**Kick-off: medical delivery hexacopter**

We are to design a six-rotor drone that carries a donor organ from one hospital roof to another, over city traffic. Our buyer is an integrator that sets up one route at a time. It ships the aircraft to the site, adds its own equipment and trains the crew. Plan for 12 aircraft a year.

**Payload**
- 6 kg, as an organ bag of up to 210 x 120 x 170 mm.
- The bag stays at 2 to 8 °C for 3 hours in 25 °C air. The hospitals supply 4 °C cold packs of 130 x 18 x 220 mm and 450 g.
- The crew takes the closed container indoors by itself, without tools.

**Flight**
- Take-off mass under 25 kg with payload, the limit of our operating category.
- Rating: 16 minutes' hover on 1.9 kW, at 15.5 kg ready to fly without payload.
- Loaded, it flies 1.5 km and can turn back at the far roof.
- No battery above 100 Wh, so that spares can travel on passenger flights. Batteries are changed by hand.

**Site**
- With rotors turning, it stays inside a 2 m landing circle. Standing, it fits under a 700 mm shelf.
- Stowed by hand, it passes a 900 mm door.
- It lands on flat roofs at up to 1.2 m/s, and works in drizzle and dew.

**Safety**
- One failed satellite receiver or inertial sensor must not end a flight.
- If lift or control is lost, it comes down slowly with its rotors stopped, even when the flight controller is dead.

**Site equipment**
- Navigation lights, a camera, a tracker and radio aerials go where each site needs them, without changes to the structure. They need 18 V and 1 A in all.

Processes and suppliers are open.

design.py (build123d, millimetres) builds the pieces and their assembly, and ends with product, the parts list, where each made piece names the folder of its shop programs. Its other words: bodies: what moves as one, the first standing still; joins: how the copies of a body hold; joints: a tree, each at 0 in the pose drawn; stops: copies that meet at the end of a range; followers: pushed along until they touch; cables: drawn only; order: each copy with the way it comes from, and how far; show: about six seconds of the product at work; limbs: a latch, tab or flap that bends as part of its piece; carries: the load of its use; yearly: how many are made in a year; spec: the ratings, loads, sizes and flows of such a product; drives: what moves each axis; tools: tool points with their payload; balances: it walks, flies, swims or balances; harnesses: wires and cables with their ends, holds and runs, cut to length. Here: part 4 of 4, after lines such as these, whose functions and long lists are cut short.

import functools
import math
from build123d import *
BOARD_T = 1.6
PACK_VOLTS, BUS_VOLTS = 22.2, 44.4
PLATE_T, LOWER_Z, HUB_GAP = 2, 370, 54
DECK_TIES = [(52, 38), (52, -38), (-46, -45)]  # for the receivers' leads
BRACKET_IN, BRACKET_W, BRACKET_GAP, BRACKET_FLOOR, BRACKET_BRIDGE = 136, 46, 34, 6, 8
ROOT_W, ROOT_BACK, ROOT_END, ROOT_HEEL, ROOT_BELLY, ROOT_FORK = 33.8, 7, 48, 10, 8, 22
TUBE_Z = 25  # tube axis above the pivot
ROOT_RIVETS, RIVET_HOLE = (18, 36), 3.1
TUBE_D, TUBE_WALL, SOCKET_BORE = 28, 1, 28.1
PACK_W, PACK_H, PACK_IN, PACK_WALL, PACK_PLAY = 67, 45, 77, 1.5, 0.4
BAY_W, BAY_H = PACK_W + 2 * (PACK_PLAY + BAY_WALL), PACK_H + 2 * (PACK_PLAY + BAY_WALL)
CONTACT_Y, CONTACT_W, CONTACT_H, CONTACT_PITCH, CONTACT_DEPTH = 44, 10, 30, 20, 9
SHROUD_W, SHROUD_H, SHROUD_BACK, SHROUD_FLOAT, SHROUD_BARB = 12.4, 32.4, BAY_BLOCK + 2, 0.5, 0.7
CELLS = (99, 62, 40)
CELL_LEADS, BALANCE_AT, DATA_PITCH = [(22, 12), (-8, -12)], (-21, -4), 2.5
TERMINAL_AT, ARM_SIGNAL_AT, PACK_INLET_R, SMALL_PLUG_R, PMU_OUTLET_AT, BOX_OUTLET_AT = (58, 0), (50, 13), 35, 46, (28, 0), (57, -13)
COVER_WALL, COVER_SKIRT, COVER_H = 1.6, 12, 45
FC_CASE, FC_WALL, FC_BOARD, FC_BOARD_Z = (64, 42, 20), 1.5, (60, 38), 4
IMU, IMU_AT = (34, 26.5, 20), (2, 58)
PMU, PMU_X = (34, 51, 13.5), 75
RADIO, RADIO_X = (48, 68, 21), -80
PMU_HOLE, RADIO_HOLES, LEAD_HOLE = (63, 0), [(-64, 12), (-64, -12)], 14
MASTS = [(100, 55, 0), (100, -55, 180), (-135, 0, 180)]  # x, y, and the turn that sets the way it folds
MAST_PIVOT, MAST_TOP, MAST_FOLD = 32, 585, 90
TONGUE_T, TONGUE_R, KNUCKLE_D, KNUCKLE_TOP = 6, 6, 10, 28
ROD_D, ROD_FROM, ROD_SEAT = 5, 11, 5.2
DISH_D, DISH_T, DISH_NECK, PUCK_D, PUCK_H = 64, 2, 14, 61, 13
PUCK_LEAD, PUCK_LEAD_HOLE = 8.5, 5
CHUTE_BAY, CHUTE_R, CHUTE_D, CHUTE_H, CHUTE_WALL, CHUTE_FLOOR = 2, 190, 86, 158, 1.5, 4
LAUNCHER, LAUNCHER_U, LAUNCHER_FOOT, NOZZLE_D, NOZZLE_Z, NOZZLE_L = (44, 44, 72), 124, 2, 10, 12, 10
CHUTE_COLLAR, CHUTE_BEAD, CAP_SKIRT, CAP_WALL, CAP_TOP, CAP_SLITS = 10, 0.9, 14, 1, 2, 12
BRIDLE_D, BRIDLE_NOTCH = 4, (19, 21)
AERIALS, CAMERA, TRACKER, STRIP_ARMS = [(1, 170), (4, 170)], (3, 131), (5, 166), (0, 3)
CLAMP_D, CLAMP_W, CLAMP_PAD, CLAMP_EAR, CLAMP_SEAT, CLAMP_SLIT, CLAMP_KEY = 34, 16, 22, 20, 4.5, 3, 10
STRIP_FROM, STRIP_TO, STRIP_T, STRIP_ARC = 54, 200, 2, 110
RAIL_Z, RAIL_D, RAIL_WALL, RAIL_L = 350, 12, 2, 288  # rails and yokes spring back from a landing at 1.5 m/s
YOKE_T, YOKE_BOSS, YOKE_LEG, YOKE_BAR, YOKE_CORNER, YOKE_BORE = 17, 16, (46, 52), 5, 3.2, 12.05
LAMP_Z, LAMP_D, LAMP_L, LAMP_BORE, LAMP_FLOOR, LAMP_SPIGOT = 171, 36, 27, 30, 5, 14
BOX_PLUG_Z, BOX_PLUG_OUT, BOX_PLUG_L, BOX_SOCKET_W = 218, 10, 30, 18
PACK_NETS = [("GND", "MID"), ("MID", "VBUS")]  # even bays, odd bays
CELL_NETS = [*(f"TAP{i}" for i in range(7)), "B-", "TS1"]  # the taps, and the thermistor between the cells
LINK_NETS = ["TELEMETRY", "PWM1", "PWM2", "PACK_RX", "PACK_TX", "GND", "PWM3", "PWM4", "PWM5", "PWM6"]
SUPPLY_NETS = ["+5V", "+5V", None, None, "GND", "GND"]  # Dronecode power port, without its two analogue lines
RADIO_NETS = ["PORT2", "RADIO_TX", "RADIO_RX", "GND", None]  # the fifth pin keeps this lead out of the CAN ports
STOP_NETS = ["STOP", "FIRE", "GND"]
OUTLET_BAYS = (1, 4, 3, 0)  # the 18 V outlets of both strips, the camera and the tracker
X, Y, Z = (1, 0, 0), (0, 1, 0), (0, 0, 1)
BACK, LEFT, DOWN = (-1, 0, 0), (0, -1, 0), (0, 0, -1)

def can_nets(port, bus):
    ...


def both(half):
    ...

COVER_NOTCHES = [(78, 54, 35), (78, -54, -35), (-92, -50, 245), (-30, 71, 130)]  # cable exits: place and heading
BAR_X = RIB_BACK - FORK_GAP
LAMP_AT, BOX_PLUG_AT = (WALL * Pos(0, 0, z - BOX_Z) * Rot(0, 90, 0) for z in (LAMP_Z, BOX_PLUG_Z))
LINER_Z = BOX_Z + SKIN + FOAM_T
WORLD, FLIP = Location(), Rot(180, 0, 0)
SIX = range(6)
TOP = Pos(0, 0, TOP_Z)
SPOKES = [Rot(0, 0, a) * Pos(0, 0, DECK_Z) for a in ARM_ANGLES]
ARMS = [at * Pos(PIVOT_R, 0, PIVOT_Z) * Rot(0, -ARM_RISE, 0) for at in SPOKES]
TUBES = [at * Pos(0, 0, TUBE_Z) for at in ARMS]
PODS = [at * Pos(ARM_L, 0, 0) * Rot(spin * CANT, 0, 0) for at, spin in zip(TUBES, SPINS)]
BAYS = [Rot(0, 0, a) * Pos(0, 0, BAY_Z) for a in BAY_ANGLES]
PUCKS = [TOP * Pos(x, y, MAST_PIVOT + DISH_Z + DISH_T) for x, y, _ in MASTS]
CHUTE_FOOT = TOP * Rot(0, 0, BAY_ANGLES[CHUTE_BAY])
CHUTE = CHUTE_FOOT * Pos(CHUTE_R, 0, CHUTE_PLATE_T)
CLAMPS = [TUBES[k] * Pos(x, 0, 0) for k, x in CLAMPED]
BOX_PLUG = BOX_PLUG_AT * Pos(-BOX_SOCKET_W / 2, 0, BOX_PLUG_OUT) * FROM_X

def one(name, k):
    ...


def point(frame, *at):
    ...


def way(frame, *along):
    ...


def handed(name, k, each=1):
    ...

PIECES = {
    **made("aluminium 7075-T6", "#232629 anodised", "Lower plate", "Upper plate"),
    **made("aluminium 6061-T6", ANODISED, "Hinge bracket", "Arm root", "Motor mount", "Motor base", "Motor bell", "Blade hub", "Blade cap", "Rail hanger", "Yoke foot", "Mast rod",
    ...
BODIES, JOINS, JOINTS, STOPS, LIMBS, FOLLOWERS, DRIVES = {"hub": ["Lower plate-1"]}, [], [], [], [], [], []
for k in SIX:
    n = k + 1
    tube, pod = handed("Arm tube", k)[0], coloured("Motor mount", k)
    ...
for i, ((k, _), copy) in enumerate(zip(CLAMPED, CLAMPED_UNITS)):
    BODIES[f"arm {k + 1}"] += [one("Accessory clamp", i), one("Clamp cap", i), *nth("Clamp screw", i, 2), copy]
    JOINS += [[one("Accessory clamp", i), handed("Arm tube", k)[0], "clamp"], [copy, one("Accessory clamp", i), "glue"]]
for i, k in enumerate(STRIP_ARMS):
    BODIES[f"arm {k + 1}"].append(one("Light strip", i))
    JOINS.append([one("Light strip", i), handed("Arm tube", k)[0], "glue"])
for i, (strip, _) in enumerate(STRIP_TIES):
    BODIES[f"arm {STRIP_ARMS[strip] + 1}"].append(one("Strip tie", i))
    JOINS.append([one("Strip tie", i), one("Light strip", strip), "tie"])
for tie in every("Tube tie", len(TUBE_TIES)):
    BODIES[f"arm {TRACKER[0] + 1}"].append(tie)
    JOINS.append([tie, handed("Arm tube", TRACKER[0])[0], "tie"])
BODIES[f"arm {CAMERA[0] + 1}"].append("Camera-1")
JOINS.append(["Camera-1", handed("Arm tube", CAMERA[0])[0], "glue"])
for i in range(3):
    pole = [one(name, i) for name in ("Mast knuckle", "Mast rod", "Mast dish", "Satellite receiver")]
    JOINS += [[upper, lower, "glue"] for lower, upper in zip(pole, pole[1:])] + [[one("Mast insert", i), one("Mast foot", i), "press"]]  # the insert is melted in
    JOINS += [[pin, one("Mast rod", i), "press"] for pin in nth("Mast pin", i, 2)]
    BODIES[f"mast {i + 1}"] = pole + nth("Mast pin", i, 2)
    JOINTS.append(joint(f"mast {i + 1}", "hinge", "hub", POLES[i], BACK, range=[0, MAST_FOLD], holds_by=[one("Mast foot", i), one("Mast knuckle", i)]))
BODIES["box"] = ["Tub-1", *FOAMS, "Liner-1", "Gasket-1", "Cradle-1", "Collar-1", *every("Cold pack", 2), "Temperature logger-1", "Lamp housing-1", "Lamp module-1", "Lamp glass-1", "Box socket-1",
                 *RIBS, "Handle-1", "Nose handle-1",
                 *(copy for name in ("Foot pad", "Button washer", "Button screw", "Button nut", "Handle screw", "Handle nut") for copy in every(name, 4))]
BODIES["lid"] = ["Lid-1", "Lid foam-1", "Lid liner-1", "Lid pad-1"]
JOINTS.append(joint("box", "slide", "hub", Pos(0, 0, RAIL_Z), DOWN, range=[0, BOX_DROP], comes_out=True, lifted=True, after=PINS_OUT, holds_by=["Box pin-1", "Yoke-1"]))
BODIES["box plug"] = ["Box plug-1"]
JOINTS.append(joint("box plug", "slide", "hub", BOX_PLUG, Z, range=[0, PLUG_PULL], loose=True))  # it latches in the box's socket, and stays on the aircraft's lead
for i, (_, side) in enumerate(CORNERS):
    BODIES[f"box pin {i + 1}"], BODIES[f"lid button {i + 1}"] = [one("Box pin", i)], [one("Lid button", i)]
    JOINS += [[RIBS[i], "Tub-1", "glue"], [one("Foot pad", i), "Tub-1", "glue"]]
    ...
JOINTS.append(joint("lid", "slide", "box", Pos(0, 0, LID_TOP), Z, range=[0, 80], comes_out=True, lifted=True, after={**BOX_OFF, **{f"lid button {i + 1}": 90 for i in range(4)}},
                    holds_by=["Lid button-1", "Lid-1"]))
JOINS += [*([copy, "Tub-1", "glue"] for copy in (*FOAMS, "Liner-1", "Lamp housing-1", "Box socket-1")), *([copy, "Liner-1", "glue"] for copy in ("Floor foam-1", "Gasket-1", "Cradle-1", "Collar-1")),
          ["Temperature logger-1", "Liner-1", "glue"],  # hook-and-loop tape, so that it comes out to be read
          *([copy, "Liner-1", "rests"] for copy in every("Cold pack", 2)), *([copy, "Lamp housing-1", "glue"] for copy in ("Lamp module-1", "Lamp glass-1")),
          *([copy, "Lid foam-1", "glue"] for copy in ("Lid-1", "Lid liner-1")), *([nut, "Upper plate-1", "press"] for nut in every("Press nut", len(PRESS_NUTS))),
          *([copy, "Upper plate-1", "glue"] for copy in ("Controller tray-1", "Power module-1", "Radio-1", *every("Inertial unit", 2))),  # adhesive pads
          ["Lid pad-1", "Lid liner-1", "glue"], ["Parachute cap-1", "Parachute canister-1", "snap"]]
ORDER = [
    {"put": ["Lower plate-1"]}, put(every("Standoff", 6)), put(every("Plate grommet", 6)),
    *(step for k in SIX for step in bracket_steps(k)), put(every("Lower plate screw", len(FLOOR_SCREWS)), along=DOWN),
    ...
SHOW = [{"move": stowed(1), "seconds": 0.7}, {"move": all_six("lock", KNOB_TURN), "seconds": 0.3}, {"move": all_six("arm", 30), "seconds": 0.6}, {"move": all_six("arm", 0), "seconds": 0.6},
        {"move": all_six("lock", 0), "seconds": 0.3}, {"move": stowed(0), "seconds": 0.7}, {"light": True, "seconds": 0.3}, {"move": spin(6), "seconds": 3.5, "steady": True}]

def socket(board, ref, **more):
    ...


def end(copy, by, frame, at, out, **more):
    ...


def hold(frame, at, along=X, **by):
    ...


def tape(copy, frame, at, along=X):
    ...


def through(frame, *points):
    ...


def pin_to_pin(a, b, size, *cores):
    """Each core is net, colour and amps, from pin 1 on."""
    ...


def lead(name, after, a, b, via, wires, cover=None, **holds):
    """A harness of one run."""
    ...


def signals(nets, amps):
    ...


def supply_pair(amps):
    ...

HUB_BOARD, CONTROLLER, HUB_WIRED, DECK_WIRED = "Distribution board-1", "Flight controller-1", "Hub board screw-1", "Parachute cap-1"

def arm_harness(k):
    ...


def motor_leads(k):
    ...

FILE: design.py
def bay_harness(k):
    n, bay, back = k + 1, BAYS[k], SHROUD_BACK
    pins = {str(pin): point(bay, back, CONTACT_Y, z) for pin, z in enumerate((*both(CONTACT_PITCH / 2), -DATA_PITCH, 0, DATA_PITCH), 1)}
    return {"name": f"Bay {n}", "after": HUB_WIRED,
            "ends": {"bay": end(one("Bay socket", k), "lead", bay, (back, CONTACT_Y, 0), BACK, pins=pins), "bus": socket(HUB_BOARD, f"J{n}", fitted_in_place=True), "data": socket(HUB_BOARD, f"J1{n}")},
            "holds": {"side": tape(one("Battery bay", k), bay, (122, BAY_W / 2 + 4.4, 3)), "well": hold(SPOKES[k], (66, 0, 37))},
            "runs": [["bay", 49, "side", 69, "well"], ["well", 42, "bus"], ["well", 45, "data"]],
            "wires": pin_to_pin("bay", "bus", "AWG12 silicone", *zip(PACK_NETS[k % 2], ("black", "red"), (30, 30)))
            + [[net, f"bay.{pin + 2}", f"data.{pin}", "AWG26 grey", 0.01] for pin, net in enumerate(("GND", "PACK_TX", "PACK_RX"), 1)]}


def pack_leads(k):
    n, bay, cells, board, face = k + 1, BAYS[k], one("Cell stack", k), one("Pack monitor", k), PACK_IN + PACK_WALL + CELLS[0]
    poles = [lead(f"Pack {n} {name}", cells, end(cells, "lead", bay, (face, *at), X), socket(board, ref, out=way(bay, *BACK)), [17],
                  pin_to_pin("a", "b", "AWG12 silicone", (net, colour, 30)))
             for at, (name, ref, net, colour) in zip(CELL_LEADS, (("plus", "J2", "B+", "red"), ("minus", "J3", "B-", "black")))]
    return [*poles, lead(f"Pack {n} balance", cells, end(cells, "lead", bay, (face, 12, BALANCE_AT[1]), (0.6, -0.8, 0)), socket(board, "J4"), [38],
                         pin_to_pin("a", "b", "AWG28 silicone", *((net, "white", 0.05) for net in CELL_NETS)))]


def outside_lead(name, k, side, outer, inner, on_arm, in_well, wires):
    """From a fitting on an arm, in a loop beside the hinge, and between two bays into the well. on_arm and in_well are a length and its points."""
    y, spoke, bay = side * (BRACKET_W / 2 + 1.5), SPOKES[k], (k + (side > 0)) % 6
    holds = {"bracket": hold(spoke, (161, y, 29), Z, tie=one("Hinge bracket", k)), "bay": tape(one("Battery bay", bay), BAYS[bay], (88, -side * (BAY_W / 2 + 1.5), 19))}
    via = [100, point(spoke, 190, y + side * 4, 16), "bracket", 85, point(spoke, BRACKET_IN - 2, y, 40), "bay", *in_well]
    if on_arm:
        holds["tube"] = hold(TUBES[k], (ROOT_END + 14, side * (TUBE_D / 2 + 1.4), 0), tie=handed("Arm tube", k)[0])
        via = [*on_arm, "tube", *via]
    return lead(name, HUB_WIRED, outer, inner, via, wires, "sleeve" if wires else None, **holds)


def fitting_leads():
    camera = CAMERA[1]
    fittings = [*((f"Light strip {i + 1}", k, -1, end(one("Light strip", i), "lead", TUBES[k], (STRIP_FROM + 3, -TUBE_D / 2 - STRIP_T, 0), (-0.8, -0.6, 0)), []) for i, k in enumerate(STRIP_ARMS)),
                ("Camera", CAMERA[0], 1, end("Camera-1", "lead", TUBES[CAMERA[0]], (camera - 7, 0, -22), BACK), [72, point(TUBES[CAMERA[0]], camera - 36, 14, -14)]),
                ("Tracker", TRACKER[0], 1, end("Tracker-1", "lead", CLAMPS[2], (-20, 0, -CLAMP_PAD - 6), BACK), [93, point(CLAMPS[2], -60, 13, -13)])]
    return [outside_lead(name, k, side, outer, socket(HUB_BOARD, f"J4{i + 1}"), on_arm, [95, point(BAYS[bay], SMALL_PLUG_R + 3, 0, -10)], supply_pair(0.25))
            for i, ((name, k, side, outer, on_arm), bay) in enumerate(zip(fittings, OUTLET_BAYS))]


def aerial_lead(i):
    (k, _), (hole_x, hole_y), s = AERIALS[i], RADIO_HOLES[i], 1 - 2 * i
    outer, inner = end(one("Aerial", i), "lead", CLAMPS[i], (-10, 0, -CLAMP_PAD - 6), BACK), end("Radio-1", "SMA", TOP, (hole_x, hole_y, 0), DOWN)
    harness = outside_lead(f"Aerial {i + 1}", k, 1, outer, inner, [107, point(CLAMPS[i], -60, 13, -13)], [135, *through(TOP, (-12, s * 60, -16), (-52, s * 28, -32))], [])
    return {**harness, "cables": [{"kind": "micro coax", "d": 1.4, "from": "a", "to": "b"}]}


def receiver_lead(i):
    x, y, _ = MASTS[i]
    s = 1 if y > 0 else -1
    outside, along = ([(x - 7, y + s * 11, 42), (x - 10, y + s * 8, 14), (*COVER_NOTCHES[i][:2], 3.5)], (1, s * 0.3, 0)) if y else (
        [(x - 5, -14, 44), (-128, -42, 16), (-106, -60, 5), (*COVER_NOTCHES[i][:2], 3.5), (-73, -52, 3)], (1, 0.25, 0))
    return lead(f"Receiver {i + 1}", DECK_WIRED, end(one("Satellite receiver", i), "lead", PUCKS[i], (-PUCK_LEAD, 0, -DISH_T), DOWN), socket(CONTROLLER, f"J{5 + i}"),
                [64, "rod", 125 if y else 185, *through(TOP, *outside), "deck", 50], signals(can_nets(5 + i, 1 if y > 0 else 2), 0.1), "sleeve",
                rod=hold(TOP, (x - ROD_D / 2 - 1.5, y, MAST_PIVOT + KNUCKLE_TOP + 18), Z, tie=one("Mast rod", i)), deck=hold(TOP, (*DECK_TIES[i], 1.6), along, tie="Upper plate-1"))


def deck_leads():
    high = FC_BOARD_Z + BOARD_T + 2
    units = [("Power module", "Power module-1", "J1", (PMU_X - PMU[0] / 2, 0, high), BACK, pin_to_pin("a", "b", "AWG26", *((net, "black" if net == "GND" else "red", 1) for net in SUPPLY_NETS))),
             ("Radio", "Radio-1", "J2", (RADIO_X + RADIO[0] / 2, 0, high), X, signals(RADIO_NETS, 1)),
             *((f"Inertial unit {i + 1}", one("Inertial unit", i), f"J{3 + i}", (0, s * (IMU_AT[1] - IMU[1] / 2), high), (0, -s, 0), signals(can_nets(3 + i, 2 - i), 0.2)) for i, s in enumerate((-1, 1)))]
    return [lead(name, DECK_WIRED, end(copy, "lead", TOP, at, out), socket(CONTROLLER, ref), [28], wires, "twisted") for name, copy, ref, at, out, wires in units]


def bridle_leg(k, s, lane, over):
    """From the canopy, over the launcher and the given points of the hub, to a hitch round an arm's root, which the pull presses on its stop. It arrives on the arm's side s."""
    x, out, arm, y = sum(ROOT_RIVETS) / 2, (ROOT_W + BRIDLE_D) / 2 + 0.3, ARMS[k], lane * (BRIDLE_D + 0.4)
    hitch = [((x, -s * 6, TUBE_Z + out), (0, -s, -0.5)), ((x, -s * out, TUBE_Z), DOWN), ((x, -s * out, 3), (0, s * 0.5, -1)), ((x, 0, -3), (0, s, 0)),
             ((x, s * out, 3), (0, s * 0.5, 1)), ((x, s * out, TUBE_Z), Z), ((x, s * 6, TUBE_Z + out + 4), (0, -s * 0.6, 1))]
    return {"d": BRIDLE_D, "finish": "black fabric", "through": [
        ["hub", point(CHUTE, 2 - CHUTE_D / 2, y, CHUTE_H - CAP_SKIRT - 3), way(CHUTE, *BACK)], ["hub", point(CHUTE, -72, y, 108), way(CHUTE, -0.6, 0, -1)],
        *(["hub", point(TOP, *at), along] for at, along in over), *([f"arm {k + 1}", point(arm, *at), way(arm, *along)] for at, along in hitch)]}


def over_cover(s):
    """Over the roof, down between the rear masts, and out to a rear arm."""
    roof = COVER_H + BRIDLE_D / 2 + 0.5
    return [((-30 + 5 * s, 66 + 3 * s, 62), (0.5, -0.9, -0.4)), ((10, 26 + 6 * s, roof), (1, -0.7, 0)), ((64, 10 * s, roof), X), ((106, 18 * s, 20), (1, 0.2 * s, -1)),
            ((140, 30 * s, 5), (1, 0.5 * s, 0)), ((172, 58 * s, 5), (0.5, s, 0))]


# Four legs go to the four arms whose brackets carry the box, so that the opening shock passes straight through these. Each is 900 long from its hitch
# to the canopy's ring, so that the aircraft hangs level; what does not lie on the hub is packed with the canopy
BRIDLE = [bridle_leg(0, -1, -1.5, over_cover(1)), bridle_leg(5, 1, -0.5, over_cover(-1)),
          bridle_leg(3, -1, 0.5, [((-60, 76, 72), (-0.5, -1, -0.7)), ((-110, 46, 38), (-1, -0.4, -0.5)), ((-156, 16, 6), (-0.5, -1, -0.2)), ((-174, -58, 5), (-0.3, -1, 0))]),
          bridle_leg(2, -1, 1.5, [((-68, 88, 84), (-1, -0.3, -0.8)), ((-108, 104, 34), (-1, 0.5, -0.9)), ((-140, 120, 10), (-1, 0, -0.3))])]

HARNESSES = [
    *(harness for k in SIX for harness in (arm_harness(k), motor_leads(k), bay_harness(k), *pack_leads(k))),
    *fitting_leads(), *map(aerial_lead, range(2)), *map(receiver_lead, range(3)), *deck_leads(),
    lead("Controller link", HUB_WIRED, socket(HUB_BOARD, "J8"), socket(CONTROLLER, "J9"), [100, point(TOP, -26, 0, -30)],
         pin_to_pin("a", "b", "AWG28 silicone", *((net, "black" if net == "GND" else "grey", 0.02) for net in LINK_NETS))),
    lead("Power module feed", HUB_WIRED, socket(HUB_BOARD, "J7"), end("Power module-1", "XT30", TOP, (*PMU_HOLE, 0), DOWN, row=Y), [85, point(TOP, 40, 20, -26)],
         pin_to_pin("a", "b", "AWG22 silicone", ("GND", "black", 0.4), ("PMU", "red", 0.4))),
    lead("Stop line", DECK_WIRED, end("Launcher-1", "JST GH 3", CHUTE_FOOT, (LAUNCHER_U - LAUNCHER[0] / 2, -8, 10), BACK, row=way(CHUTE, *Y)), socket(CONTROLLER, "J8"),
         [52, point(TOP, *COVER_NOTCHES[3][:2], 3.5), "deck", 35], pin_to_pin("a", "b", "AWG28", *zip(STOP_NETS, ("white", "yellow", "black"), [0.02] * 3)), "sleeve",
         deck=tape("Upper plate-1", TOP, (-22, 52, 1.5), (-0.2, 1, 0))),
    lead("Box lead", HUB_WIRED, socket(HUB_BOARD, "J45"), end("Box socket-1", "M8 3", BOX_PLUG, (0, 0, BOX_PLUG_L), Z, drawn="Box plug-1", after="Box plug-1"),
         [62, point(SPOKES[0], 80, BOX_OUTLET_AT[1] - 3, -9), "plate", 52, "leg", 49, "bar", 140], supply_pair(0.2), "sleeve", plate=tape("Lower plate-1", WORLD, (118, 30, LOWER_Z - 1.5)),
         leg=hold(WORLD, (155, YOKE_LEG[0] - 1.5, RAIL_Z), tie="Yoke-1", after="Hanger screw-1"),
         bar=hold(WORLD, (BAR_X + YOKE_BAR / 2, 18, RAIL_Z + YOKE_T / 2 + 1.5), Y, tie="Yoke-1", after="Hanger screw-1")),
    lead("Box lamp", "Box socket-1", end("Box socket-1", "solder", BOX_PLUG_AT, (0, 0, -4), DOWN), end("Lamp module-1", "lead", LAMP_AT, (0, 0, LAMP_FLOOR), DOWN), [65], supply_pair(0.2)),
]

product = {
    "name": "Organ delivery hexacopter",
    "yearly": 12,
    "pieces": PIECES,
    "bodies": BODIES,
    "joins": JOINS,
    "joints": JOINTS,
    "stops": STOPS,
    "limbs": LIMBS,
    "followers": FOLLOWERS,
    "drives": DRIVES,
    "tools": [{"on": "Liner-1", "at": [0, 0, LINER_Z + 100], "payload_kg": 6}],
    "balances": True,
    "harnesses": HARNESSES,
    # 44.4 V, 90 A hovering at 25 kg and 115 A at full throttle: six packs, two in series and three in parallel, each behind its monitor's switches and 40 A fuse.
    #   Harnesses Bay 1-6 bring it to the distribution board. Arm 1-6 take it, each from a 20 A fuse of its own, with throttle and telemetry, to the speed controllers
    #   (15 A; each measures its current and limits it to the 19 A of full throttle).
    # 12 V, 0.5 A: a converter on each speed controller, for its gate drivers and lamp, which shines red at the nose and green elsewhere.
    # 18 V, 3 A: converter on the distribution board, through a 1.5 A fuse to light strips, camera, tracker and box lamp.
    # 5 V, 3 A: power module behind a 2 A fuse, for the flight controller, and through a current limiter at each port for radio, inertial units and receivers.
    # Stop: the launcher has its own battery, and holds the Stop line low to let the motors run. It lets go before it fires, and a gate behind the flight
    #   controller's processor then cuts all six throttles, whatever the processor does; a broken or unplugged line does the same.
    "cables": BRIDLE,
    "order": ORDER,
    "show": SHOW,
    "carries": [{"on": ["Liner-1"], "newtons": 60}],
    "spec": {"grams": 15500,
             "size": [None, None, 592], "volts": BUS_VOLTS, "watts": 1900, "run_hours": 0.27,
             "loads": [{"on": "Blade hub-1", "newtons": 51, "way": way(PODS[0], *Z)}]},
}
